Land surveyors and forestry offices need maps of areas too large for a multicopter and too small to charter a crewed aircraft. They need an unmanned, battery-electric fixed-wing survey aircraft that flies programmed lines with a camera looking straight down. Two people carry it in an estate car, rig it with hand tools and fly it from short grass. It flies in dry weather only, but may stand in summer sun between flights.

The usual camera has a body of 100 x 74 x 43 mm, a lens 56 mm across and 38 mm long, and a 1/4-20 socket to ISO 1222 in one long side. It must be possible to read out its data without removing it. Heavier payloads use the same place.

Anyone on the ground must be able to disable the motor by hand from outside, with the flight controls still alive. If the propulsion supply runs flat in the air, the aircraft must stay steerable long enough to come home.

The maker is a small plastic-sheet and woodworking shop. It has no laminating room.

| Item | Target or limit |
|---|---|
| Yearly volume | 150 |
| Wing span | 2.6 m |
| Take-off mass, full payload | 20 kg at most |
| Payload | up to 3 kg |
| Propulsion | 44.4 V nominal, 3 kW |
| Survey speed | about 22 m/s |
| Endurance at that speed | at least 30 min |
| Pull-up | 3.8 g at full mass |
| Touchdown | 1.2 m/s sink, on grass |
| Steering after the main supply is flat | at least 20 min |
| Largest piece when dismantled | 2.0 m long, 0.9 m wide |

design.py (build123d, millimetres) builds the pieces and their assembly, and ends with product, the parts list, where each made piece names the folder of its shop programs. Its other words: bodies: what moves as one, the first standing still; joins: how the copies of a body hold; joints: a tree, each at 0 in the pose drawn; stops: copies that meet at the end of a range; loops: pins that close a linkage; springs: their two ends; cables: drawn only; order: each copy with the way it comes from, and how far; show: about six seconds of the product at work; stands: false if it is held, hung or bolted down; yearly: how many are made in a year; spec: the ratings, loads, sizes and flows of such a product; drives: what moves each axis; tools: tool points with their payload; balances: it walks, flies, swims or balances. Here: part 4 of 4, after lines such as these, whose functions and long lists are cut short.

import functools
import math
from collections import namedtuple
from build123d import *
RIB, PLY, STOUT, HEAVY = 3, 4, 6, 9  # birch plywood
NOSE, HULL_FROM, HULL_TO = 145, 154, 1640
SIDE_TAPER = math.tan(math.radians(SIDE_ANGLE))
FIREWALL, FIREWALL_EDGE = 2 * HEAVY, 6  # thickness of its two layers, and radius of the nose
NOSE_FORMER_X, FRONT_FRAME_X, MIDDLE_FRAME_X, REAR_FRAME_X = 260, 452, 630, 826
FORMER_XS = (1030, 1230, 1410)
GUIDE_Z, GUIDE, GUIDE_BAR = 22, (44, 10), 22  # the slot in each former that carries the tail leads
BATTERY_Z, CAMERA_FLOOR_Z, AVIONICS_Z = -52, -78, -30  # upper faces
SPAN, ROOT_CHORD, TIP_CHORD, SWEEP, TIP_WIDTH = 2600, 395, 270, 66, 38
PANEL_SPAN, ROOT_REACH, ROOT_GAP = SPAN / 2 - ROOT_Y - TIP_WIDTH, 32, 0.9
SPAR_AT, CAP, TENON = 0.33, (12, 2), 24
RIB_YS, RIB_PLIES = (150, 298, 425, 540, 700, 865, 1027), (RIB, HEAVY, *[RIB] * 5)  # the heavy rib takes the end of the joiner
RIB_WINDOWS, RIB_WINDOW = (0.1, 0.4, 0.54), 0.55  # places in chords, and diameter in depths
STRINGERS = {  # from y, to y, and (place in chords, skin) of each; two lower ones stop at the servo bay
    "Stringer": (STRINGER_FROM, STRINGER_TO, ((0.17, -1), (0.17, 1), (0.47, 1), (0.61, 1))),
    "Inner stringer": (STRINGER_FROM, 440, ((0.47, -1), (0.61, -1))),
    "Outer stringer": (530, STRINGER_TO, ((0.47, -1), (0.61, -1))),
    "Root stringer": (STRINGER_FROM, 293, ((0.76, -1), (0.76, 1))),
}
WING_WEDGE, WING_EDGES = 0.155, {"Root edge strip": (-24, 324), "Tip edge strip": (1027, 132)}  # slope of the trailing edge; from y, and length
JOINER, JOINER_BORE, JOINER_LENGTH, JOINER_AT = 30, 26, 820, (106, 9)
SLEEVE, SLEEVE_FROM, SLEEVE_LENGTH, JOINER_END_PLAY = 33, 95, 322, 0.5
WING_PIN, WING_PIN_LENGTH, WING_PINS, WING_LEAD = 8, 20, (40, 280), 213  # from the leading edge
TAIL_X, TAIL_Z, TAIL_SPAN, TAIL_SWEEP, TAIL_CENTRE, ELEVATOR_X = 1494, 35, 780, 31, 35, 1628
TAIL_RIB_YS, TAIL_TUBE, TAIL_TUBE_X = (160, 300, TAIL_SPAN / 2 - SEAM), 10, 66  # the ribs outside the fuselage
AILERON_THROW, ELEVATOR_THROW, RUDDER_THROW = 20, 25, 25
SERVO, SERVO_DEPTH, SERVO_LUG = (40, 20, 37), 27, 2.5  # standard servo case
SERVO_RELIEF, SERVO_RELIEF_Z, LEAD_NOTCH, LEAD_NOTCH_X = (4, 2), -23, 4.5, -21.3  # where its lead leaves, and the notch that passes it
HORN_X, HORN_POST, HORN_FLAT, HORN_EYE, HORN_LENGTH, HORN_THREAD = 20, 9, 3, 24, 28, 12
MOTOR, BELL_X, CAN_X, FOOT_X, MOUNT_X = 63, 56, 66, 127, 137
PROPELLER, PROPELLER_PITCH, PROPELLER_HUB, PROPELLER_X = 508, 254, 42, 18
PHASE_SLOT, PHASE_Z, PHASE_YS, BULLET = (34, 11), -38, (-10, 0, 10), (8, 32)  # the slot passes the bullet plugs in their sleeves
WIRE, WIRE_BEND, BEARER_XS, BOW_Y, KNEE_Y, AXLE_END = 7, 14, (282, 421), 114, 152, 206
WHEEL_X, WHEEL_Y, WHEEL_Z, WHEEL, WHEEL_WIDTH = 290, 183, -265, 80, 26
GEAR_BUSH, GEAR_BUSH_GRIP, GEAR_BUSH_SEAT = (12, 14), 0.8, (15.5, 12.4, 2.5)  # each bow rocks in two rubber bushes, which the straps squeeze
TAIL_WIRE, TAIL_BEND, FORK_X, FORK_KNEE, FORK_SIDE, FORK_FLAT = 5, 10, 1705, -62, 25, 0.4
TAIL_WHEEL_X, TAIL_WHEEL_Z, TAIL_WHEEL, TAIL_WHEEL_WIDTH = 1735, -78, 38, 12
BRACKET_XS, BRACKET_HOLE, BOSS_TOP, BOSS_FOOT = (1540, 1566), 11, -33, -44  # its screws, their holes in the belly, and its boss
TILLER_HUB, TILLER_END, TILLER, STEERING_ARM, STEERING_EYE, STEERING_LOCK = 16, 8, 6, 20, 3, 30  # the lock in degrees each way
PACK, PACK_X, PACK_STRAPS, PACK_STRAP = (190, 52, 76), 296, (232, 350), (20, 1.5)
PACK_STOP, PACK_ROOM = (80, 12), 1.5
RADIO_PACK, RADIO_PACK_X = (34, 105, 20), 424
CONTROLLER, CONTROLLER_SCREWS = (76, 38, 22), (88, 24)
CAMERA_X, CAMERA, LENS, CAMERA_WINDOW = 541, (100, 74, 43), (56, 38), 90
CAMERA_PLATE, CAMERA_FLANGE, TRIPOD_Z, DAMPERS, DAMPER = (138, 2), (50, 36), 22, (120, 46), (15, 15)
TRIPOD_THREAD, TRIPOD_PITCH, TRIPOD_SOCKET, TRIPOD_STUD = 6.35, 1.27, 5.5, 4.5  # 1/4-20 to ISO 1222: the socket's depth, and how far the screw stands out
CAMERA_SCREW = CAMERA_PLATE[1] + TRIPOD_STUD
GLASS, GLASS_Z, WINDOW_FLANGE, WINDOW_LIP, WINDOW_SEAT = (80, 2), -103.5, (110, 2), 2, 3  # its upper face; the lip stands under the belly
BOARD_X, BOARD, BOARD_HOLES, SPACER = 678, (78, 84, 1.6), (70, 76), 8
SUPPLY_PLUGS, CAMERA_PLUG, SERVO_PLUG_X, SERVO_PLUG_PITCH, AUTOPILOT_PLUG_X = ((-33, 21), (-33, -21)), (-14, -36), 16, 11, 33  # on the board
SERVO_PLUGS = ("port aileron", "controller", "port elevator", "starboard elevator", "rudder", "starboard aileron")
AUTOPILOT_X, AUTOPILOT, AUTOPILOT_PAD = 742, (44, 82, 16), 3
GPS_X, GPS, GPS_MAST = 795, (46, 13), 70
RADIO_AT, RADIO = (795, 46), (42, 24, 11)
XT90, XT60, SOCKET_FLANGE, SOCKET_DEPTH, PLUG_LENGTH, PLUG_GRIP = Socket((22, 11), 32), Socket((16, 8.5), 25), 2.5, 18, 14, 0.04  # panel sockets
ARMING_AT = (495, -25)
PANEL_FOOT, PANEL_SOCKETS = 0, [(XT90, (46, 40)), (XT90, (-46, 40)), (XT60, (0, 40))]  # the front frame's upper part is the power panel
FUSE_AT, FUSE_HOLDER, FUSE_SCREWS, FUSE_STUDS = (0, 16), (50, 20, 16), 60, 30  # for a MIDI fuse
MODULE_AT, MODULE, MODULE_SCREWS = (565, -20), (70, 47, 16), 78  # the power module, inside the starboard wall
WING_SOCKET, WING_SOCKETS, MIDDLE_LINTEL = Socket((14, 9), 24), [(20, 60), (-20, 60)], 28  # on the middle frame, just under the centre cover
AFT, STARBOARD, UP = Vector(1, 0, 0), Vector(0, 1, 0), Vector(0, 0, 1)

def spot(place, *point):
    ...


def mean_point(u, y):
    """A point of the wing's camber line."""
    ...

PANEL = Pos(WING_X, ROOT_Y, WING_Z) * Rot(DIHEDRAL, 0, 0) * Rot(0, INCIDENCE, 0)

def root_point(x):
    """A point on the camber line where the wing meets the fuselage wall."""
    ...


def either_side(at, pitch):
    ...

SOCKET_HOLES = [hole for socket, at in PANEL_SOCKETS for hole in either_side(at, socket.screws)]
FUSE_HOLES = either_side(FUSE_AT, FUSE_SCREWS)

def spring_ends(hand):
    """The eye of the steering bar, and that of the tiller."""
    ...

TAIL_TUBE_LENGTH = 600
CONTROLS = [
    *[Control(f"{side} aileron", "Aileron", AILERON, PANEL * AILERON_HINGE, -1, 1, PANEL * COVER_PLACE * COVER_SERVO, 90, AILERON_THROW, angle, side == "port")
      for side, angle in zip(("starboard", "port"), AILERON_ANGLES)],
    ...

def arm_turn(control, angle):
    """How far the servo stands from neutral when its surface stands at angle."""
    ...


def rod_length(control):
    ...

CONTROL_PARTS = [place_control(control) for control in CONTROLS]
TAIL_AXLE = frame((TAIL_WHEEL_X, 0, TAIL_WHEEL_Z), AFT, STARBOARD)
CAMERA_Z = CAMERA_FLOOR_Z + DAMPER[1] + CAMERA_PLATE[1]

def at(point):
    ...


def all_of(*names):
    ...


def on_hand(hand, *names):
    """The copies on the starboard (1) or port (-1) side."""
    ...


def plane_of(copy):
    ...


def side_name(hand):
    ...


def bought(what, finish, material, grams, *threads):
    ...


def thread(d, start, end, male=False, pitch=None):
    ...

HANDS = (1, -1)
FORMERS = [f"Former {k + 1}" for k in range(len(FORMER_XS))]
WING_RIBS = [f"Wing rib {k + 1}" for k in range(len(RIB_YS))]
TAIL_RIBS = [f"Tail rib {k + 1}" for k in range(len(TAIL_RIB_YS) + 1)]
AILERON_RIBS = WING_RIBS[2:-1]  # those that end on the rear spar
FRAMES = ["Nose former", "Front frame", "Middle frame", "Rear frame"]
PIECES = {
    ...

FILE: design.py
    "Tail tube": bought(f"carbon fibre tube {TAIL_TUBE} x {TAIL_TUBE - 2} x {TAIL_TUBE_LENGTH}", "black plastic", "carbon fibre", 26),
    "Elevator rod sleeve": bought("aluminium tube 5 x 3.1", "aluminium", "aluminium", 4),
    "Rudder rod sleeve": bought("aluminium tube 5 x 3.1", "aluminium", "aluminium", 10),
    "Binding": bought("tinned copper binding wire 0.8", "dark grey paint", "copper", 6),
    "Tyre": bought(f"hollow rubber air tyre {WHEEL} x {WHEEL_WIDTH}", "black rubber", "rubber", 52),
    "Gear bush": bought("rubber bush {} x {} x {}, 80 Shore A".format(WIRE, *GEAR_BUSH), "black rubber", "rubber", 1.2),
    "Window glass": bought("coated optical glass window {} x {}".format(*GLASS), "clear", "glass", 25),
    "Tail wheel": bought(f"tail wheel {TAIL_WHEEL} mm, {TAIL_WIRE} mm bore", "black rubber", "PA6", 14),
    "Flight pack": bought("lithium polymer battery pack 6S 22.2 V 12 Ah, with protection, thermistor and lifting loop", "#2a4f9c plastic", "lithium cells", 1670),
    "Radio pack": bought("lithium polymer battery pack 2S 7.4 V 3 Ah, with protection and thermistor", "#d8b020 plastic", "lithium cells", 150),
    "Pack strap": {**bought("hook-and-loop strap 20 mm", "black fabric", "fabric", 8), "flexible": True},
    "Radio strap": {**bought("hook-and-loop strap 20 mm", "black fabric", "fabric", 3), "flexible": True},
    "Speed controller": bought("brushless speed controller 60 V 100 A, opto-isolated input", "#b02820 paint", "aluminium", 140),
    "Camera": bought("full-frame mapping camera with 35 mm lens, 7 to 9 V 5 W", "black plastic", "aluminium", 520,
                     thread(TRIPOD_THREAD, (0, CAMERA[1] / 2, TRIPOD_Z), (0, CAMERA[1] / 2 - TRIPOD_SOCKET, TRIPOD_Z), pitch=TRIPOD_PITCH)),
    "Camera screw": bought(f"camera screw 1/4-20 x {CAMERA_SCREW}", "stainless steel", "stainless steel", 5, thread(TRIPOD_THREAD, (0, 0, 0), (0, 0, -CAMERA_SCREW), True, TRIPOD_PITCH)),
    "Damper": bought("silicone gel vibration mount 15 x 15, 5 N/mm, M4 male and female", "black rubber", "silicone", 7,  # a payload of 3 kg takes the 25 N/mm grade
                     thread(4, (0, 0, 0), (0, 0, -8), True), thread(4, (0, 0, DAMPER[1]), (0, 0, DAMPER[1] - 7))),
    "Board standoff": bought(f"hexagon standoff M3 x {SPACER}, male and female", "brass", "brass", 1.8,
                             thread(3, (0, 0, 0), (0, 0, -SPACER), True), thread(3, (0, 0, SPACER), (0, 0, 2))),
    "Autopilot": bought("autopilot 5 V 2 W, with two supply inputs, inertial unit and barometer", "#e07820 plastic", "ABS", 45),
    "Satellite receiver": bought("satellite receiver with compass on a mast, 5 V", "black plastic", "ABS", 45),
    "Telemetry radio": bought("telemetry radio 5 V 1 W", "dark grey plastic", "ABS", 20),
    "Control receiver": bought("radio control receiver 5 V", "dark grey plastic", "ABS", 15),
    "Antenna": bought("stub antenna with bulkhead socket", "grey plastic", "ABS", 6),
    "Pitot probe": bought("pitot-static probe with airspeed sensor, 5 V", "aluminium", "aluminium", 22),
    **{name: bought("XT90 panel socket 90 A", "#e8c020 plastic", "PA6", 14) for name in ("Arming socket", "Pack socket")},
    "Arming plug": bought("XT90 anti-spark plug 90 A, bridged", "#c0281e plastic", "PA6", 14),
    "Pack plug": bought("XT90 plug 90 A", "#e8c020 plastic", "PA6", 8),
    "Radio socket": bought("XT60 panel socket 60 A", "#e8c020 plastic", "PA6", 7),
    "Radio plug": bought("XT60 plug 60 A", "#e8c020 plastic", "PA6", 4),
    "Wing socket": bought("keyed and latched 8-way panel socket 5 A", "black plastic", "PA6", 5),
    "Wing plug": bought("keyed and latched 8-way plug 5 A", "black plastic", "PA6", 3),
    "Power module": bought("power module 60 V 150 A: current and voltage sensor, with fused regulators for 5 V 3 A and 8.4 V 15 A", "black anodised aluminium", "aluminium", 75),
    "Fuse holder": bought("MIDI fuse holder with 100 A 58 V fuse", "black plastic", "PA6", 38),
}
PIECES["Horn"]["threads"] = [thread(4, (0, 0, 0), (0, 0, HORN_THREAD)), thread(3, (HORN_FLAT, 0, HORN_EYE), (-HORN_POST / 2, 0, HORN_EYE))]


def joined(how, these, those):
    return [[this, that, how] for this in these for that in those]


def paired(how, these, those):
    return [[this, that, how] for this, that in zip(these, those)]


def wing_joins(hand):
    skins = [f"{side_name(hand)} lower skin-1", f"{side_name(hand)} upper skin-1"]
    mine, nose = functools.partial(on_hand, hand), f"{side_name(hand)} nose strip-1"
    return [
        *joined("glue", skins, [*mine("Root rib", *WING_RIBS, "Rear spar", *WING_EDGES), f"{side_name(hand)} wing tip-1", nose]),
        *[[skins[side > 0], copy, "glue"] for name, (_, _, rows) in STRINGERS.items() for (_, side), copy in zip(rows, mine(name))],
        *[[rib, copy, "glue"] for name, (start, end, _) in STRINGERS.items() for y, rib in zip(RIB_YS, mine(*WING_RIBS)) if start < y < end for copy in mine(name)],
        *joined("glue", [nose], mine(*WING_RIBS)),
        *paired("glue", skins, mine("Spar cap")),
        *joined("glue", skins[:1], [skins[1], *mine("Servo frame")]),
        *joined("glue", mine("Spar web"), mine("Spar cap", "Root rib", *WING_RIBS)),
        *joined("glue", mine("Rear spar"), mine(*AILERON_RIBS)),
        *joined("glue", mine("Joiner sleeve"), mine("Root rib", "Sleeve plug", *WING_RIBS[:2])),
        *joined("glue", mine("Root rib"), mine("Wing pin", "Wing tongue")),
        *joined("press", mine("Wing ledge"), mine("Wing nut")),
        *joined("glue", mine("Wing ledge"), [*mine("Wing plate"), "Middle frame-1"]),
        *joined("glue", mine("Tail doubler"), all_of("Tailplane skin", "Tail plate", "Fin post", FORMERS[-1])),
        *paired("glue", mine("Gear bush"), ["Front bow-1", "Rear bow-1"]),
        *joined("glue", [f"{side_name(hand)} half-1"], mine("Wing plate", "Tail doubler", "Hatch pad", "Root fillet")),
        *joined("solder", mine("Binding"), ["Front bow-1", "Rear bow-1"]),
        *joined("press", mine("Wheel hub"), mine("Bearing outer ring")),
        *joined("glue", mine("Wheel hub"), mine("Tyre")),
    ]


def control_joins(parts, fixed_spar):
    ribs = parts["rib"] + parts.get("foot", [])
    return [
        *joined("glue", parts["spar"], parts["skin"] + ribs + parts["Hinge tongue"] + parts["Horn"] + parts["Horn washer"]),
        *joined("glue", parts["skin"], ribs + parts["edge strip"]),
        [*parts["skin"], "glue"],
        *joined("glue", [fixed_spar], parts["Hinge fork"] + parts["Hinge block"]),
        *paired("glue", parts["Hinge block"], parts["Hinge fork"]),
        *paired("glue", parts["rod"], parts.get("rod sleeve", [])),
        *paired("glue", parts.get("foot", []), parts.get("Steering bar", [])),
    ]


HALVES = ["Starboard half-1", "Port half-1"]
# The screws of motor, adapter, mount, gear, horns, ball links, collars, dampers and board go in with thread locker;
# those of hatches, wings and camera, which come out often, have a nylon patch. Neither is listed
JOINS = [
    [*HALVES, "glue"],
    *joined("glue", HALVES, all_of("Firewall", *FRAMES, *FORMERS, "Gear plate", "Tail plate", "Fin post", "Fin rib", "Fin tip rib", "Tailplane skin")),
    *joined("glue", HALVES, all_of("Back plate", "Chin grille", "Window frame", "Keel strip", "Deck strip", "Fin nose strip")),
    *joined("glue", all_of("Keel strip"), all_of("Middle frame", "Rear frame", *FORMERS)),
    *joined("glue", all_of("Deck strip"), all_of("Rear frame", *FORMERS[:-1])),
    *joined("glue", all_of("Motor beam"), all_of("Back plate", "Battery tray", "Nose former", "Front frame")),
    ["Back plate-1", "Firewall-1", "glue"],
    ["Window frame-1", "Window glass-1", "glue"],
    ["Starboard half-1", "Servo plate-1", "glue"],
    *joined("glue", all_of("Gear plate", "Battery tray"), all_of("Nose former", "Front frame")),
    *joined("glue", all_of("Camera floor"), all_of("Front frame", "Middle frame")),
    *joined("glue", all_of("Avionics tray"), all_of("Middle frame", "Rear frame")),
    *joined("glue", all_of("Middle frame"), all_of("Wing plate")),
    *joined("glue", all_of("Battery tray"), all_of("Pack stop")),
    *paired("press", all_of("Hatch pad"), all_of("Hatch nut")),  # all T-nuts hold by prongs in the plywood, which are not drawn
    *joined("press", all_of("Back plate"), all_of("Mount nut")),
    *joined("press", all_of("Tail plate"), all_of("Bracket nut")),
    *joined("press", all_of("Gear plate"), all_of("Gear nut")),
    *joined("press", all_of("Camera floor"), all_of("Damper nut")),
    *joined("glue", all_of("Tailplane skin"), all_of(*TAIL_RIBS, "Tail spar", "Tail nose strip")),
    [*all_of("Tailplane skin"), "glue"],
    *joined("glue", all_of("Tail tube"), all_of(*TAIL_RIBS[:-1])),
    *joined("glue", all_of("Tail spar"), all_of(*TAIL_RIBS)),
    *[join for hand in HANDS for join in wing_joins(hand)],
    *[join for parts, spar in zip(CONTROL_PARTS, ["Rear spar-1", "Rear spar-2", "Tail spar-1", "Tail spar-1", "Fin post-1"]) for join in control_joins(parts, spar)],
    ["Tail bracket-1", "Tail bush-1", "press"],
    ["Starboard lower skin-1", "Pitot probe-1", "glue"],
    ["Starboard half-1", "Antenna-1", "glue"],
    *paired("press", all_of("Arming socket", "Pack socket", "Radio socket", "Wing socket"),
            all_of("Arming plug", "Pack plug", "Radio plug", "Wing plug")),  # held by their contacts or latches and pulled by hand
    *joined("glue", all_of("Battery tray"), all_of("Pack strap", "Radio strap")),
    *joined("tie", all_of("Pack strap"), all_of("Flight pack")),  # the straps close by hook and loop
    ["Radio strap-1", "Radio pack-1", "tie"],
    *joined("glue", all_of("Avionics tray"), all_of("Autopilot pad", "Satellite receiver", "Telemetry radio", "Control receiver")),  # adhesive tape that peels off
    ["Autopilot pad-1", "Autopilot-1", "glue"],  # the same tape
]

BODIES = {
    "frame": [],
    "propeller": all_of("Motor can", "Motor bell", "Prop adapter", "Adapter screw", "Propeller", "Prop washer", "Prop nut"),
    **{f"{side_name(hand).lower()} wheel": on_hand(hand, "Wheel hub", "Tyre", "Bearing outer ring") for hand in HANDS},
    "tail fork": all_of("Tail fork", "Tiller", "Tail collar", "Tail set screw"),
    "tail wheel": all_of("Tail wheel"),
}
JOINTS = [
    {"name": "propeller", "type": "hinge", "on": "frame", "moves": "propeller", "at": at((CAN_X, 0, 0)), "axis": at(-AFT)},
    *[{"name": f"{side_name(hand).lower()} wheel", "type": "hinge", "on": "frame", "moves": f"{side_name(hand).lower()} wheel",
       "at": at((WHEEL_X, hand * WHEEL_Y, WHEEL_Z)), "axis": at(-STARBOARD)} for hand in HANDS],
    {"name": "tail wheel steering", "type": "hinge", "on": "frame", "moves": "tail fork", "at": at((FORK_X, 0, BOSS_TOP)), "axis": at(UP), "range": [-STEERING_LOCK, STEERING_LOCK]},
    {"name": "tail wheel", "type": "hinge", "on": "tail fork", "moves": "tail wheel", "at": at(TAIL_AXLE.position), "axis": at(-STARBOARD)},
]
STOPS = [{"joint": "tail wheel steering", "at": hand * STEERING_LOCK, "between": ["Tiller-1", "Tail bracket-1"]} for hand in HANDS]
SPRINGS = [{"copy": copy, "from": ["rudder", at(bar)], "to": ["tail fork", at(tiller)]} for copy, (bar, tiller) in zip(all_of("Steering spring"), map(spring_ends, HANDS))]
LOOPS = []
DRIVES = [{"joint": "propeller", "by": ["Motor stator-1", "Motor bell-1"], "rated": 3.5, "peak": 5, "speed": 42000}]
SERVO_RATED, SERVO_STALL, SERVO_SPEED = 1.4, 2.5, 350  # N m for the length of a manoeuvre, N m stalled, degrees a second

for control, parts in zip(CONTROLS, CONTROL_PARTS):
    name, arm, rod = control.name, f"{control.name} servo", f"{control.name} rod"
    hinge, output, (near, far) = plane_of(parts["Hinge fork"][0]), plane_of(parts["Servo arm"][0]), map(plane_of, parts["Link ball"])
    roles = ("spar", "skin", "rib", "foot", "edge strip", "Steering bar", "Bar screw", "Hinge tongue", "Horn", "Horn washer", "horn bolt", "Eye screw")
    BODIES[name] = [copy for role in roles for copy in parts.get(role, [])] + parts["Link ball"][1:]
    BODIES[arm] = parts["Servo arm"] + parts["Arm screw"] + parts["Link ball"][:1]
    BODIES[rod] = parts["rod"] + parts["Link socket"] + parts["Rod nut"] + parts.get("rod sleeve", [])
    JOINTS += [
        {"name": name, "type": "hinge", "on": "frame", "moves": name, "at": at(hinge.origin), "axis": at(hinge.y_dir), "range": [-control.throw - control.angle, control.throw - control.angle]},
        {"name": arm, "type": "hinge", "on": "frame", "moves": arm, "at": at(output.origin), "axis": at(output.z_dir)},
        {"name": rod, "type": "ball", "on": arm, "moves": rod, "at": at(near.origin), "axis": at(near.z_dir)},
    ]
    LOOPS += [{"between": [rod, name], "type": "ball", "at": at(far.origin), "axis": at(far.z_dir)}]
    leverages = [abs(arm_turn(control, angle + 0.5) - arm_turn(control, angle - 0.5)) for angle in (-control.throw, 0, control.throw)]
    DRIVES += [{"joint": name, "by": parts["Servo"] + parts["Servo arm"],  # through arm, rod and horn, each figure at the worst place of the range
                "rated": round(SERVO_RATED * min(leverages), 1), "peak": round(SERVO_STALL * min(leverages), 1), "speed": round(SERVO_SPEED / max(leverages))}]


def cable(d, finish, start, leaving, *rest):
    """From start, leaving that way, through points, to the last but one, arriving along the last."""
    points = [Vector(point) for point in (start, *rest[:-1])]
    ways = [Vector(leaving), *((b - a).normalized() + (c - b).normalized() for a, b, c in zip(points, points[1:], points[2:])), Vector(rest[-1])]
    return {"d": d, "finish": finish, "through": [["frame", at(point), at(way.normalized())] for point, way in zip(points, ways)]}


def three_core(*way):
    """A flat lead: minus, plus and signal side by side."""
    through = cable(CORE, SIGNAL, *way)["through"]
    beside = [(Vector(1, 1, 1) - Vector(along) * Vector(along).dot(Vector(1, 1, 1))).normalized() * CORE for _, _, along in through]
    return [{"d": CORE, "finish": finish, "through": [[body, [round(v, 2) for v in Vector(point) + shift * k], along] for (body, point, along), shift in zip(through, beside)]}
            for k, finish in ((-1, BLACK), (0, RED), (1, SIGNAL))]


CORE = 1.3
BOARD_TOP = AVIONICS_Z + SPACER + BOARD[2]
AUTOPILOT_TOP = AVIONICS_Z + AUTOPILOT_PAD + AUTOPILOT[2]
PACK_END, CONTROLLER_X = PACK_X + PACK[0] / 2, NOSE + FIREWALL + 8
RED, BLACK, SIGNAL = "#c0281e rubber", "black rubber", "#e07820 plastic"


def servo_plug_y(name):
    return (SERVO_PLUGS.index(name) - (len(SERVO_PLUGS) - 1) / 2) * SERVO_PLUG_PITCH


def plug(name, rise=0, aft=0):
    return Vector(BOARD_X + SERVO_PLUG_X + aft, servo_plug_y(name), BOARD_TOP + rise)


def on_board(x, y, rise=0):
    return Vector(BOARD_X + x, y, BOARD_TOP + rise)


def pin_of(copy, x, z):
    """The back of a panel part, and the way into it."""
    return plane_of(copy).from_local_coords((x, 0, z)), plane_of(copy).z_dir


def lead_end(servo):
    """Where a servo's lead leaves its case, and the way into it."""
    return plane_of(servo).from_local_coords((-SERVO[0] / 2 - SERVO_RELIEF[1], 0, SERVO_RELIEF_Z)), plane_of(servo).x_dir


def into_wing(hand, ribs, shift):
    """From a wing's plug through the root and so many ribs: the start, the way it leaves, and points."""
    root, (y, z) = root_point(WING_LEAD) + UP * shift, WING_SOCKETS[0]
    back = MIDDLE_FRAME_X + STOUT / 2 + SOCKET_FLANGE + PLUG_LENGTH
    points = [Vector(back, y, z + shift), AFT, Vector(back + 18, y + 16, z + shift - 4), root - STARBOARD * 22, root, root + STARBOARD * 20,
              *(spot(PANEL, *mean_point(RIB_WINDOWS[1], y)) + UP * shift for y in RIB_YS[:ribs])]
    return [Vector(p.X, hand * p.Y, p.Z) for p in points]


def to_wing_socket(hand, shift):
    """Under the middle frame's lintel and up into the back of a wing's socket."""
    (y, z), back = WING_SOCKETS[0], MIDDLE_FRAME_X + STOUT / 2 - SOCKET_DEPTH
    return (MIDDLE_FRAME_X, hand * y + 2 * shift, MIDDLE_LINTEL - 8), (back - 9, hand * y + 2 * shift, z - 18), (back, hand * y + shift, z), AFT


def aileron_leads(hand):
    name, (end, way) = f"{side_name(hand).lower()} aileron", lead_end(CONTROL_PARTS[hand < 0]["Servo"][0])
    return [*three_core(plug(name), UP, plug(name, 30, -10), *to_wing_socket(hand, 3 * hand)),
            *three_core(*into_wing(hand, 3, 2.5), end - way * 14 + Vector(0, -hand * 14, 4), end, way)]


def tail_lead(name, servo, y):
    end, way = lead_end(servo)
    return three_core(plug(name), UP, plug(name, 30, 8), *[(x, y, GUIDE_Z) for x in (AUTOPILOT_X, REAR_FRAME_X, *FORMER_XS) if x < end.X], end, way)


def phase_leads(y):
    """From the controller's top down behind it, where the bullets are in reach, and through the firewall to the motor."""
    x, top = CONTROLLER_X + 24, CONTROLLER[1] / 2
    bullet = (x, y, BULLET[1] / 2), (x, y, -BULLET[1] / 2)
    return [cable(4.5, BLACK, (CONTROLLER_X - 4, y, top), UP, (CONTROLLER_X + 10, y, top + 14), bullet[0], -UP),
            cable(BULLET[0], RED, bullet[0], -UP, bullet[1], -UP),
            cable(4.5, BLACK, bullet[1], -UP, (x - 20, y, PHASE_Z), (NOSE + FIREWALL / 2, y, PHASE_Z), (NOSE - 2, y, PHASE_Z + 0.8),
                  (FOOT_X + 2, y, -math.sqrt((MOTOR / 2) ** 2 - y * y)), (-1, 0, 0.8))]


def on_module(x, up, out):
    """A point of the power module: along the wall, above its middle, and out from the wall."""
    return plane_of("Power module-1").from_local_coords((x, up, out))


ARMING_PINS = [pin_of("Arming socket-1", x, -SOCKET_DEPTH) for x in (-5.5, 5.5)]
PITOT, INBOARD = plane_of("Pitot probe-1"), plane_of("Power module-1").z_dir
PLUG_X, SOCKET_X = FRONT_FRAME_X - STOUT / 2 - SOCKET_FLANGE - PLUG_LENGTH, FRONT_FRAME_X - STOUT / 2 + SOCKET_DEPTH
STARBOARD_POLES, PORT_POLES, RADIO_POLES = (either_side(at, kind.body[0] / 2)[::-1] for kind, at in PANEL_SOCKETS)  # plus, minus
FUSE_POLES = [(FRONT_FRAME_X + STOUT / 2 + FUSE_HOLDER[2], y, z) for y, z in either_side(FUSE_AT, FUSE_STUDS)]
MAIN_PINS, RESERVE_PINS = ([on_board(x, y + pole) for pole in (2.5, -2.5)] for x, y in SUPPLY_PLUGS)  # plus, minus
CAMERA_TOP = CAMERA_Z + CAMERA[2]

# Rails
#   44.4 V, 62 A at full power (90 A peak), about 15 A in the cruise: two flight packs, each on its plug, in series behind the panel; through the 100 A fuse, the power module
#     and the arming plug (the stop: pulled, it cuts the motor and leaves the controls alive) to the speed controller; three phases to the motor.
#   8.4 V, 5 A (12 A peak): the power module's 15 A regulator, with the 7.4 V radio pack as a reserve of half an hour; each through a 20 A fuse and an ideal diode on the board,
#     with no switch. Each servo has a 5 A fuse, a latched plug and a three-core lead; the camera has a 2 A fuse and a plug. The servos have no brake.
#   5 V, 0.7 A, twice over: the power module's own regulator, and the board's step-down converter on a fuse of its own; the autopilot takes whichever is alive,
#     and feeds satellite receiver, telemetry radio, control receiver and airspeed sensor.
#   Signals: the power module's lead tells the autopilot voltage and current of the flight packs; the ribbon brings it the reserve's voltage, and takes six pulse outputs
#     to the board (five servos, and the controller's opto-isolated input); one lead triggers the camera. Each wing's leads part at one plug on the middle frame.
#   No lead crosses over the camera: with the wings off it lifts out on its plate.
CABLES = [
    *[cable(5, colour, (PACK_END - 22, y - hand * 20, BATTERY_Z + PACK[2]), UP, (PACK_END, y - hand * 14, z + 6), (PLUG_X, y, z), AFT)
      for hand, poles in zip(HANDS, (STARBOARD_POLES, PORT_POLES)) for colour, (y, z) in zip((RED, BLACK), poles)],
    cable(5, BLACK, (SOCKET_X, *STARBOARD_POLES[0]), AFT, (482, 34, 43), (488, 0, 49), (482, -34, 43), (SOCKET_X, *PORT_POLES[1]), -AFT),
    cable(5, RED, (SOCKET_X, *PORT_POLES[0]), AFT, (488, -34, 28), FUSE_POLES[1], -AFT),
    cable(5, RED, FUSE_POLES[0], AFT, (485, 22, 15), (494, 46, 15), (510, 58, 17), (540, 66, 24), on_module(-4, MODULE[1] / 2, 11), -UP),
    cable(5, BLACK, (SOCKET_X, *STARBOARD_POLES[1]), AFT, (496, 66, 34), (522, 78, 25), on_module(-22, MODULE[1] / 2, 11), -UP),
    cable(5, RED, on_module(-22, -5, MODULE[2]), INBOARD, (521, 56, ARMING_AT[1]), *ARMING_PINS[1]),
    cable(5, RED, ARMING_PINS[0][0], -ARMING_PINS[0][1], (472, 60, -22), (FRONT_FRAME_X - 20, 60, -18), (PACK_END, 62, -16), (230, 62, -9), (198, 61, -8), (CONTROLLER_X, CONTROLLER[0] / 2, -6), -STARBOARD),
    cable(5, BLACK, on_module(-4, 11, MODULE[2]), INBOARD, (538, 54, -9), (FRONT_FRAME_X, 58, -10), (PACK_END, 62, -6), (230, 62, 2), (198, 61, 4), (CONTROLLER_X, CONTROLLER[0] / 2, 6), -STARBOARD),
    *[lead for y in PHASE_YS for lead in phase_leads(y)],
    *three_core((CONTROLLER_X, -CONTROLLER[0] / 2, 6), -STARBOARD, (196, -60, 4), (230, -61, 2), (PACK_END, -61, -8), (FRONT_FRAME_X, -58, -12), (510, -58, -8), (600, -54, 0), (MIDDLE_FRAME_X, -42, 10),
                plug("controller", 32, -14), plug("controller"), -UP),
    *[cable(3, colour, (RADIO_PACK_X - 8, y + 20, BATTERY_Z + RADIO_PACK[2]), UP, (410, y + 4, 16), (PLUG_X, y, z), AFT) for colour, (y, z) in zip((RED, BLACK), RADIO_POLES)],
    *[cable(3, colour, (SOCKET_X, y, z), AFT, (483, y, 26), (484, y - 6, 4 - k), (488, -40, -2 - k), (520, -49, 4 - k), (596, -48, 10 - k), (MIDDLE_FRAME_X, pin.Y - 4, 4), pin, -UP)
      for colour, (y, z), pin, k in zip((RED, BLACK), RADIO_POLES, RESERVE_PINS, (0, 4))],
    *[cable(3, colour, on_module(24, up, MODULE[2]), INBOARD, (604, 52, up - 12), (MIDDLE_FRAME_X, pin.Y + 8, 2), pin, -UP) for colour, up, pin in zip((RED, BLACK), (6, 12), MAIN_PINS)],
    *three_core(on_module(22, MODULE[1] / 2, 10), UP, (600, 66, 16), (MIDDLE_FRAME_X, 50, 12), (700, 44, 10), (AUTOPILOT_X - 6, 36, AUTOPILOT_TOP), -UP),
    *aileron_leads(1),
    *aileron_leads(-1),
    *tail_lead("starboard elevator", "Servo-3", 9),
    *tail_lead("port elevator", "Servo-4", -9),
    *tail_lead("rudder", "Servo-5", 16),
    *three_core(on_board(AUTOPILOT_PLUG_X, 0), UP, (AUTOPILOT_X - 23, 0, 4), (AUTOPILOT_X - 14, 0, AUTOPILOT_TOP), -UP),
    *three_core((GPS_X - 14, 0, AVIONICS_Z + GPS_MAST), -UP, (768, 0, 14), (AUTOPILOT_X + 14, 0, AUTOPILOT_TOP), -UP),
    *[core for hand in HANDS
      for core in three_core((RADIO_AT[0] - 12, hand * RADIO_AT[1], AVIONICS_Z + RADIO[2]), UP, (770, hand * 40, 2), (AUTOPILOT_X + 14, hand * 34, AUTOPILOT_TOP), -UP)],
    cable(2, BLACK, (RADIO_AT[0] + 8, RADIO_AT[1], AVIONICS_Z + RADIO[2]), UP, (REAR_FRAME_X, 38, 10), (FORMER_XS[0], 32, 40), *pin_of("Antenna-1", 0, -8)),
    *three_core((CAMERA_X + 40, -26, CAMERA_TOP), UP, (604, -30, -2), (MIDDLE_FRAME_X, -34, 0), (706, -36, 8), (AUTOPILOT_X - 14, -32, AUTOPILOT_TOP), -UP),
    *[cable(CORE, colour, (CAMERA_X + 40, y, CAMERA_TOP), UP, (604, y - 8, -6), (MIDDLE_FRAME_X, y - 22, -8), on_board(CAMERA_PLUG[0] - 10 + y / 2, CAMERA_PLUG[1], 18),
            on_board(CAMERA_PLUG[0] + y + 8.5, CAMERA_PLUG[1]), -UP) for colour, y in ((RED, -7), (BLACK, -10))],
    *three_core((AUTOPILOT_X - 14, 24, AUTOPILOT_TOP), UP, (706, 22, 20), *to_wing_socket(1, -3)),
    *three_core(*into_wing(1, 2, -2.5), PITOT.from_local_coords((0, -22, 21)), PITOT.from_local_coords((0, -2, 9)), PITOT.origin, -PITOT.z_dir),
]


def put(copies, way, travel):
    return {"put": copies, "from": at(Vector(way).normalized()), "travel": travel}


def each(copies, way, travel):
    return [put([copy], way, travel) for copy in copies]


def along_axis(copies, travel, sign=1):
    """Screws, nuts and washers go in along their own z."""
    return [put([copy], plane_of(copy).z_dir * sign, travel) for copy in copies]


def by_moves(copy, *moves):
    return {"put": [copy], "path": [at(move) for move in moves]}


def group(name, first, *steps):
    return {"group": name, "steps": [{"put": first}, *steps]}


def half_fittings(hand):
    """What is fixed in a fuselage half while it lies open."""
    across_seam = STARBOARD * -hand * 130
    return [
        *[by_moves(pad, plane_of(pad).z_dir * -4, across_seam) for pad in on_hand(hand, "Hatch pad")],
        *[by_moves(nut, plane_of(nut).z_dir * 8, across_seam) for nut in on_hand(hand, "Hatch nut")],
        *each(on_hand(hand, "Tail doubler") + all_of("Servo plate") * (hand > 0), across_seam, 60),
    ]


def with_blocks(spar, *parts):
    """A fixed spar gets its hinge blocks on the bench."""
    blocks = [block for one in parts for block in one["Hinge block"]]
    return group(spar, [spar], put(blocks, -plane_of(blocks[0]).x_dir, 20))


def surface_steps(control, parts):
    """A control surface is built on its spar, and its hinges are then pushed into the fixed part."""
    spar, hinge = plane_of(parts["spar"][0]), plane_of(parts["Hinge fork"][0])
    outward_of = lambda copy: spar.z_dir * math.copysign(1, (plane_of(copy).origin - spar.origin).dot(spar.z_dir))
    return [
        group(control.name, parts["spar"],
              put(parts["rib"] + parts.get("foot", []), spar.x_dir, 30),
              put(parts["skin"][:1], outward_of(parts["skin"][0]), 30),
              *each(parts["edge strip"] + parts["skin"][1:], outward_of(parts["skin"][1]), 30),
              *along_axis(parts.get("Steering bar", []) + parts.get("Bar screw", []), 20),
              *along_axis(parts["Horn"] + parts["Horn washer"] + parts["horn bolt"], 30),
              *[put(list(pair), -spar.x_dir, 30) for pair in zip(parts["Hinge fork"], parts["Hinge tongue"])]),
        put([f"@{control.name}"], hinge.x_dir, 130),
    ]


def link_steps(control, parts):
    way = UP if control.face > 0 else -UP + plane_of(parts["Link ball"][0]).z_dir * 0.2
    ends = [put([socket, ball], -plane_of(socket).x_dir, 20) for socket, ball in zip(parts["Link socket"], parts["Link ball"])]
    return [
        group(f"{control.name} link", parts["rod"], *along_axis(parts.get("rod sleeve", []), rod_length(control)), *along_axis(parts["Rod nut"], 20, -1), *ends),
        put([f"@{control.name} link"], way, 40),
        *along_axis(parts["Arm screw"] + parts["Eye screw"], 18),
    ]


def wing_steps(hand):
    side, mine = side_name(hand), functools.partial(on_hand, hand)
    control, parts = CONTROLS[hand < 0], CONTROL_PARTS[hand < 0]
    up, inboard, cover = plane_of(f"{side} lower skin-1").z_dir, STARBOARD * -hand, plane_of(f"{side} servo cover-1")
    return [
        group(f"{side} root", mine("Root rib"), put(mine("Wing tongue"), -inboard, 70), put(mine("Wing pin"), inboard, 25)),
        group(f"{side} servo bay", [f"{side} servo cover-1"], put(parts["Servo"] + parts["Servo arm"], cover.z_dir, 50), *along_axis(parts["Servo screw"], 15)),
        surface_steps(control, parts)[0],
        with_blocks(*mine("Rear spar"), parts),
        group(f"{side} wing frame", mine("Spar web"),
              *each([*mine(*WING_RIBS), mine("Spar cap")[1]], up, 70),
              put(mine("Spar cap")[:1], -up, 20),
              *along_axis(mine(*STRINGERS), 15, -1),
              put([f"{side} nose strip-1"], -AFT, 20),
              put([f"@{mine('Rear spar')[0]}"], plane_of(parts["Hinge fork"][0]).x_dir, 60)),
        group(f"{side} wing", [f"{side} lower skin-1"],
              *each([*mine("Servo frame"), f"@{side} wing frame", *mine(*WING_EDGES)], up, 70),
              put(mine("Joiner sleeve"), inboard, SLEEVE_LENGTH + 20),
              put(mine("Sleeve plug"), inboard, SLEEVE_LENGTH + 20),
              put([f"@{side} root"], inboard, 50),
              *each([f"{side} wing tip-1", f"{side} upper skin-1"], up, 70),
              surface_steps(control, parts)[1],
              put([f"@{side} servo bay"], -cover.z_dir, 40),
              *along_axis(mine("Cover screw"), 15),
              *along_axis(["Pitot probe-1"] * (hand > 0), 20, -1),
              *link_steps(control, parts)),
        put([f"@{side} wing"], -inboard, SLEEVE_LENGTH + 40),
        *along_axis(mine("Wing bolt"), 70),
        by_moves(*mine("Wing plug"), AFT * 14, UP * 60),
        put(mine("Root fillet"), AFT - inboard, 30),
    ]


def wheel_steps(hand):
    mine, out = functools.partial(on_hand, hand), STARBOARD * hand
    return [
        group(f"{side_name(hand)} wheel", mine("Wheel hub"), put(mine("Tyre"), out, 40),
              *[put(list(rings), out * sign, 12) for rings, sign in zip(zip(mine("Bearing inner ring"), mine("Bearing outer ring")), (-1, 1))]),
        *each([f"@{side_name(hand)} wheel", *mine("Wheel collar")], out, 60),
        *along_axis(mine("Wheel set screw"), 10),
    ]


PANEL_SCREWS = len(SOCKET_HOLES + FUSE_HOLES)  # so many are on the front frame
ORDER = [
    {"put": ["Port half-1"]},
    *half_fittings(-1),
    group("gear plate", ["Gear plate-1"], put(all_of("Gear nut"), UP, 12)),
    group("camera floor", ["Camera floor-1"], put(all_of("Damper nut"), -UP, 12)),
    group("avionics tray", ["Avionics tray-1"], put(all_of("Board standoff"), UP, 12), put(all_of("Standoff nut"), -UP, 12)),
    group("battery tray", ["Battery tray-1"], put(all_of("Pack stop"), UP, 12)),
    group("back plate", ["Back plate-1"], put(all_of("Mount nut"), AFT, 12), put(["Speed controller-1"], AFT, 20), put(all_of("Controller screw"), AFT, 30)),
    group("tail plate", ["Tail plate-1"], put(all_of("Bracket nut"), UP, 12)),
    *[group(f"{side_name(hand)} ledge", on_hand(hand, "Wing ledge"), put(on_hand(hand, "Wing nut"), -UP, 12)) for hand in HANDS],
    group("middle frame", ["Middle frame-1"], *along_axis(all_of("Wing socket") + all_of("Panel screw")[PANEL_SCREWS:] + all_of("Panel nut")[PANEL_SCREWS:], 22),
          *each(["@Starboard ledge", "@Port ledge"], -AFT, 15)),
    group("frames", ["Front frame-1"],
          *along_axis(all_of("Pack socket", "Radio socket", "Fuse holder") + all_of("Panel screw")[:PANEL_SCREWS] + all_of("Panel nut")[:PANEL_SCREWS], 22),
          *each(["@camera floor", "@middle frame", "@avionics tray", "Rear frame-1"], AFT, 20),
          *each(["@gear plate", "@battery tray", "Nose former-1", *all_of("Motor beam"), "@back plate"], -AFT, 90),
          *[put(on_hand(hand, "Wing plate"), (SIDE_TAPER, hand, 0), 30) for hand in HANDS],
          put(["Keel strip-1"], -UP, 15), *each(all_of(*FORMERS, "Deck strip"), UP, 15)),
    with_blocks("Fin post-1", CONTROL_PARTS[4]),
    put(["Chin grille-1"], STARBOARD, 130), by_moves("Window frame-1", UP * 8, STARBOARD * 130),
    *each(["@frames", "@tail plate", "@Fin post-1", *all_of("Fin nose strip", "Fin rib", "Fin tip rib")], STARBOARD, 130),
    group("starboard half", ["Starboard half-1"], *half_fittings(1), *along_axis(all_of("Antenna", "Arming socket", "Socket screw"), 25), *along_axis(all_of("Power module", "Socket nut"), 110)),
    put(["@starboard half"], STARBOARD, 130),
    put(["Firewall-1"], -AFT, 30), put(["Window glass-1"], -UP, 15),
    with_blocks("Tail spar-1", *CONTROL_PARTS[2:4]),
    group("tailplane", ["Tailplane skin-1"], put(all_of(*TAIL_RIBS[:-1]), UP, 30), put(["Tail tube-1"], STARBOARD, TAIL_SPAN), put(["@Tail spar-1"], UP, 30),
          put(all_of(TAIL_RIBS[-1]), UP, 30), put(all_of("Tail nose strip"), UP, 30), put(["Tailplane skin-2"], UP, 30)),
    put(["@tailplane"], STARBOARD, TAIL_SPAN / 2 + 50),
    *[step for control, parts in zip(CONTROLS[2:], CONTROL_PARTS[2:]) for step in (
        *surface_steps(control, parts), put(parts["Servo"] + parts["Servo arm"], plane_of(parts["Servo"][0]).z_dir, 45), *along_axis(parts["Servo screw"], 15), *link_steps(control, parts))],
    *[group(bow, [bow], {"put": all_of("Gear bush")[k::2], "along": bow}) for k, bow in enumerate(all_of("Front bow", "Rear bow"))],
    group("bows", ["@Front bow-1"], put(["@Rear bow-1"], AFT, 30), {"put": all_of("Binding"), "in_place": "wound"}),
    put(all_of("Bearer"), -UP, 30), put(["@bows"], -UP, 30), put(all_of("Gear strap"), -UP, 20), put(all_of("Gear screw"), -UP, 40),
    *[step for hand in HANDS for step in wheel_steps(hand)],
    group("tail bracket", ["Tail bracket-1"], put(["Tail bush-1"], -UP, 25)),
    group("tail wheel", ["Tail fork-1"], *each(["Tail collar-1", "@tail bracket", "Tiller-1"], UP, 45), *each(["Tail collar-2", "Tail wheel-1", "Tail collar-3"], -STARBOARD, 40),
          *along_axis(all_of("Tail set screw"), 10)),
    put(["@tail wheel"], -UP, 40), put(all_of("Bracket screw"), -UP, 35), put(all_of("Steering spring"), -UP, 40),
    put(all_of("Damper"), UP, 200),
    group("camera", ["Camera plate-1"], put(["Camera-1"], UP, 60), *along_axis(["Camera screw-1"], 15)),
    put(["@camera"], UP, 230), put(all_of("Damper screw"), UP, 200),
    *[by_moves(copy, UP * 2, (-40, -hand * 30, 0), UP * 150) for copy, hand in (("Telemetry radio-1", 1), ("Control receiver-1", -1))],
    by_moves("Satellite receiver-1", UP * 2, AFT * -40, UP * 150),
    *each(all_of("Autopilot pad", "Autopilot", "Distribution board"), UP, 150), put(all_of("Board screw"), UP, 150),
    by_moves("Radio pack-1", UP * (PACK_STOP[1] + 2), AFT * -80, UP * 130),
    *each(all_of("Flight pack"), UP, 140),
    {"put": all_of("Pack strap", "Radio strap"), "in_place": "tied"},  # they are threaded and bonded before the tray goes in, and closed here
    *[by_moves(plug, AFT * -14, Vector(-44, -plane_of(plug).origin.Y / 2, 0), UP * 60) for plug in all_of("Pack plug", "Radio plug")],
    put(["Joiner-1"], STARBOARD, JOINER_LENGTH / 2 + 120),
    *[step for hand in HANDS for step in wing_steps(hand)],
    put(all_of("Front hatch", "Centre cover"), UP, 40), *along_axis(all_of("Hatch screw"), 18),
    group("motor", all_of("Motor stator", "Motor can", "Motor bell"), put(["Motor mount-1"], AFT, 20), put(all_of("Foot screw"), AFT, 20),
          put(["Prop adapter-1"], -AFT, 20), put(all_of("Adapter screw"), -AFT, 60)),
    put(["@motor"], -AFT, 30), put(all_of("Mount screw"), -AFT, 30),
    *each(all_of("Propeller", "Prop washer", "Prop nut"), -AFT, 40),
    *along_axis(["Arming plug-1"], 20),
]


def flying(turns, roll=0, pitch=0, yaw=0):
    sticks = (-roll, roll, -pitch, -pitch, yaw)
    return {"propeller": 360 * turns, "tail wheel steering": yaw * RUDDER_THROW, **{control.name: stick * control.throw - control.angle for control, stick in zip(CONTROLS, sticks)}}


TAKE_OFF_GRAMS, PAYLOAD_KG = 16300, 3
LOAD_FACTOR, LANDING_FACTOR, THRUST = 3.8, 6, 110  # in a pull-up, and on the main wheels after a fall of 100 mm or a sink of 1.5 m/s; N at full power
HEAVIEST_GRAMS, TAIL_DROP = 17500, 260  # the loads are taken for the heaviest aircraft with its whole payload; N on the tail wheel when the tail falls 100 mm
HALF_WEIGHT = 9.81 * HEAVIEST_GRAMS / 2000
LIFT_CENTRE = spot(PANEL, *mean_point(SPAR_AT, 0.45 * PANEL_SPAN))

product = {
    "name": "Dabai 2.6 m fixed-wing survey aircraft",
    "yearly": 150,
    "pieces": PIECES,
    "bodies": BODIES,
    "joins": JOINS,
    "joints": JOINTS,
    "stops": STOPS,
    "loops": LOOPS,
    "springs": SPRINGS,
    "drives": DRIVES,
    "tools": [{"on": "Camera plate-1", "at": at((CAMERA_X, 0, CAMERA_Z)), "payload_kg": PAYLOAD_KG}],
    "cables": CABLES,
    "order": ORDER,
    "show": [
        {"move": {**flying(2), "starboard wheel": 720, "port wheel": 720, "tail wheel": 1440}, "seconds": 1, "steady": True},
        {"move": flying(5, pitch=1), "seconds": 1, "steady": True},
        {"move": flying(8, roll=1, yaw=1), "seconds": 1, "steady": True},
        {"move": flying(14, roll=-1, yaw=-1), "seconds": 1.5, "steady": True},
        {"move": flying(17, pitch=-1), "seconds": 1, "steady": True},
        {"move": flying(19), "seconds": 0.8, "steady": True},
    ],
    "stands": False,
    "balances": True,
    "spec": {
        "size": [SPAN, None, None],
        "grams": TAKE_OFF_GRAMS - 1000 * PAYLOAD_KG + PIECES["Camera"]["grams"],
        "volts": 44.4,
        "watts": 3000,
        "loads": [  # each wing's lift is spread along it and is balanced by the aircraft's own mass; it is given as one force
            *[{"on": on_hand(hand, "Spar web")[0], "newtons": round(LOAD_FACTOR * HALF_WEIGHT), "way": at(UP), "at": at(LIFT_CENTRE.X * AFT + LIFT_CENTRE.Z * UP + hand * LIFT_CENTRE.Y * STARBOARD)}
              for hand in HANDS],
            *[{"on": tyre, "newtons": round(LANDING_FACTOR * HALF_WEIGHT), "way": at(UP)} for tyre in all_of("Tyre")],
            {"on": "Tail wheel-1", "newtons": TAIL_DROP, "way": at(UP)},
            {"on": "Propeller-1", "newtons": THRUST, "way": at(-AFT), "at": at((PROPELLER_X, 0, 0))},
        ],
    },
}
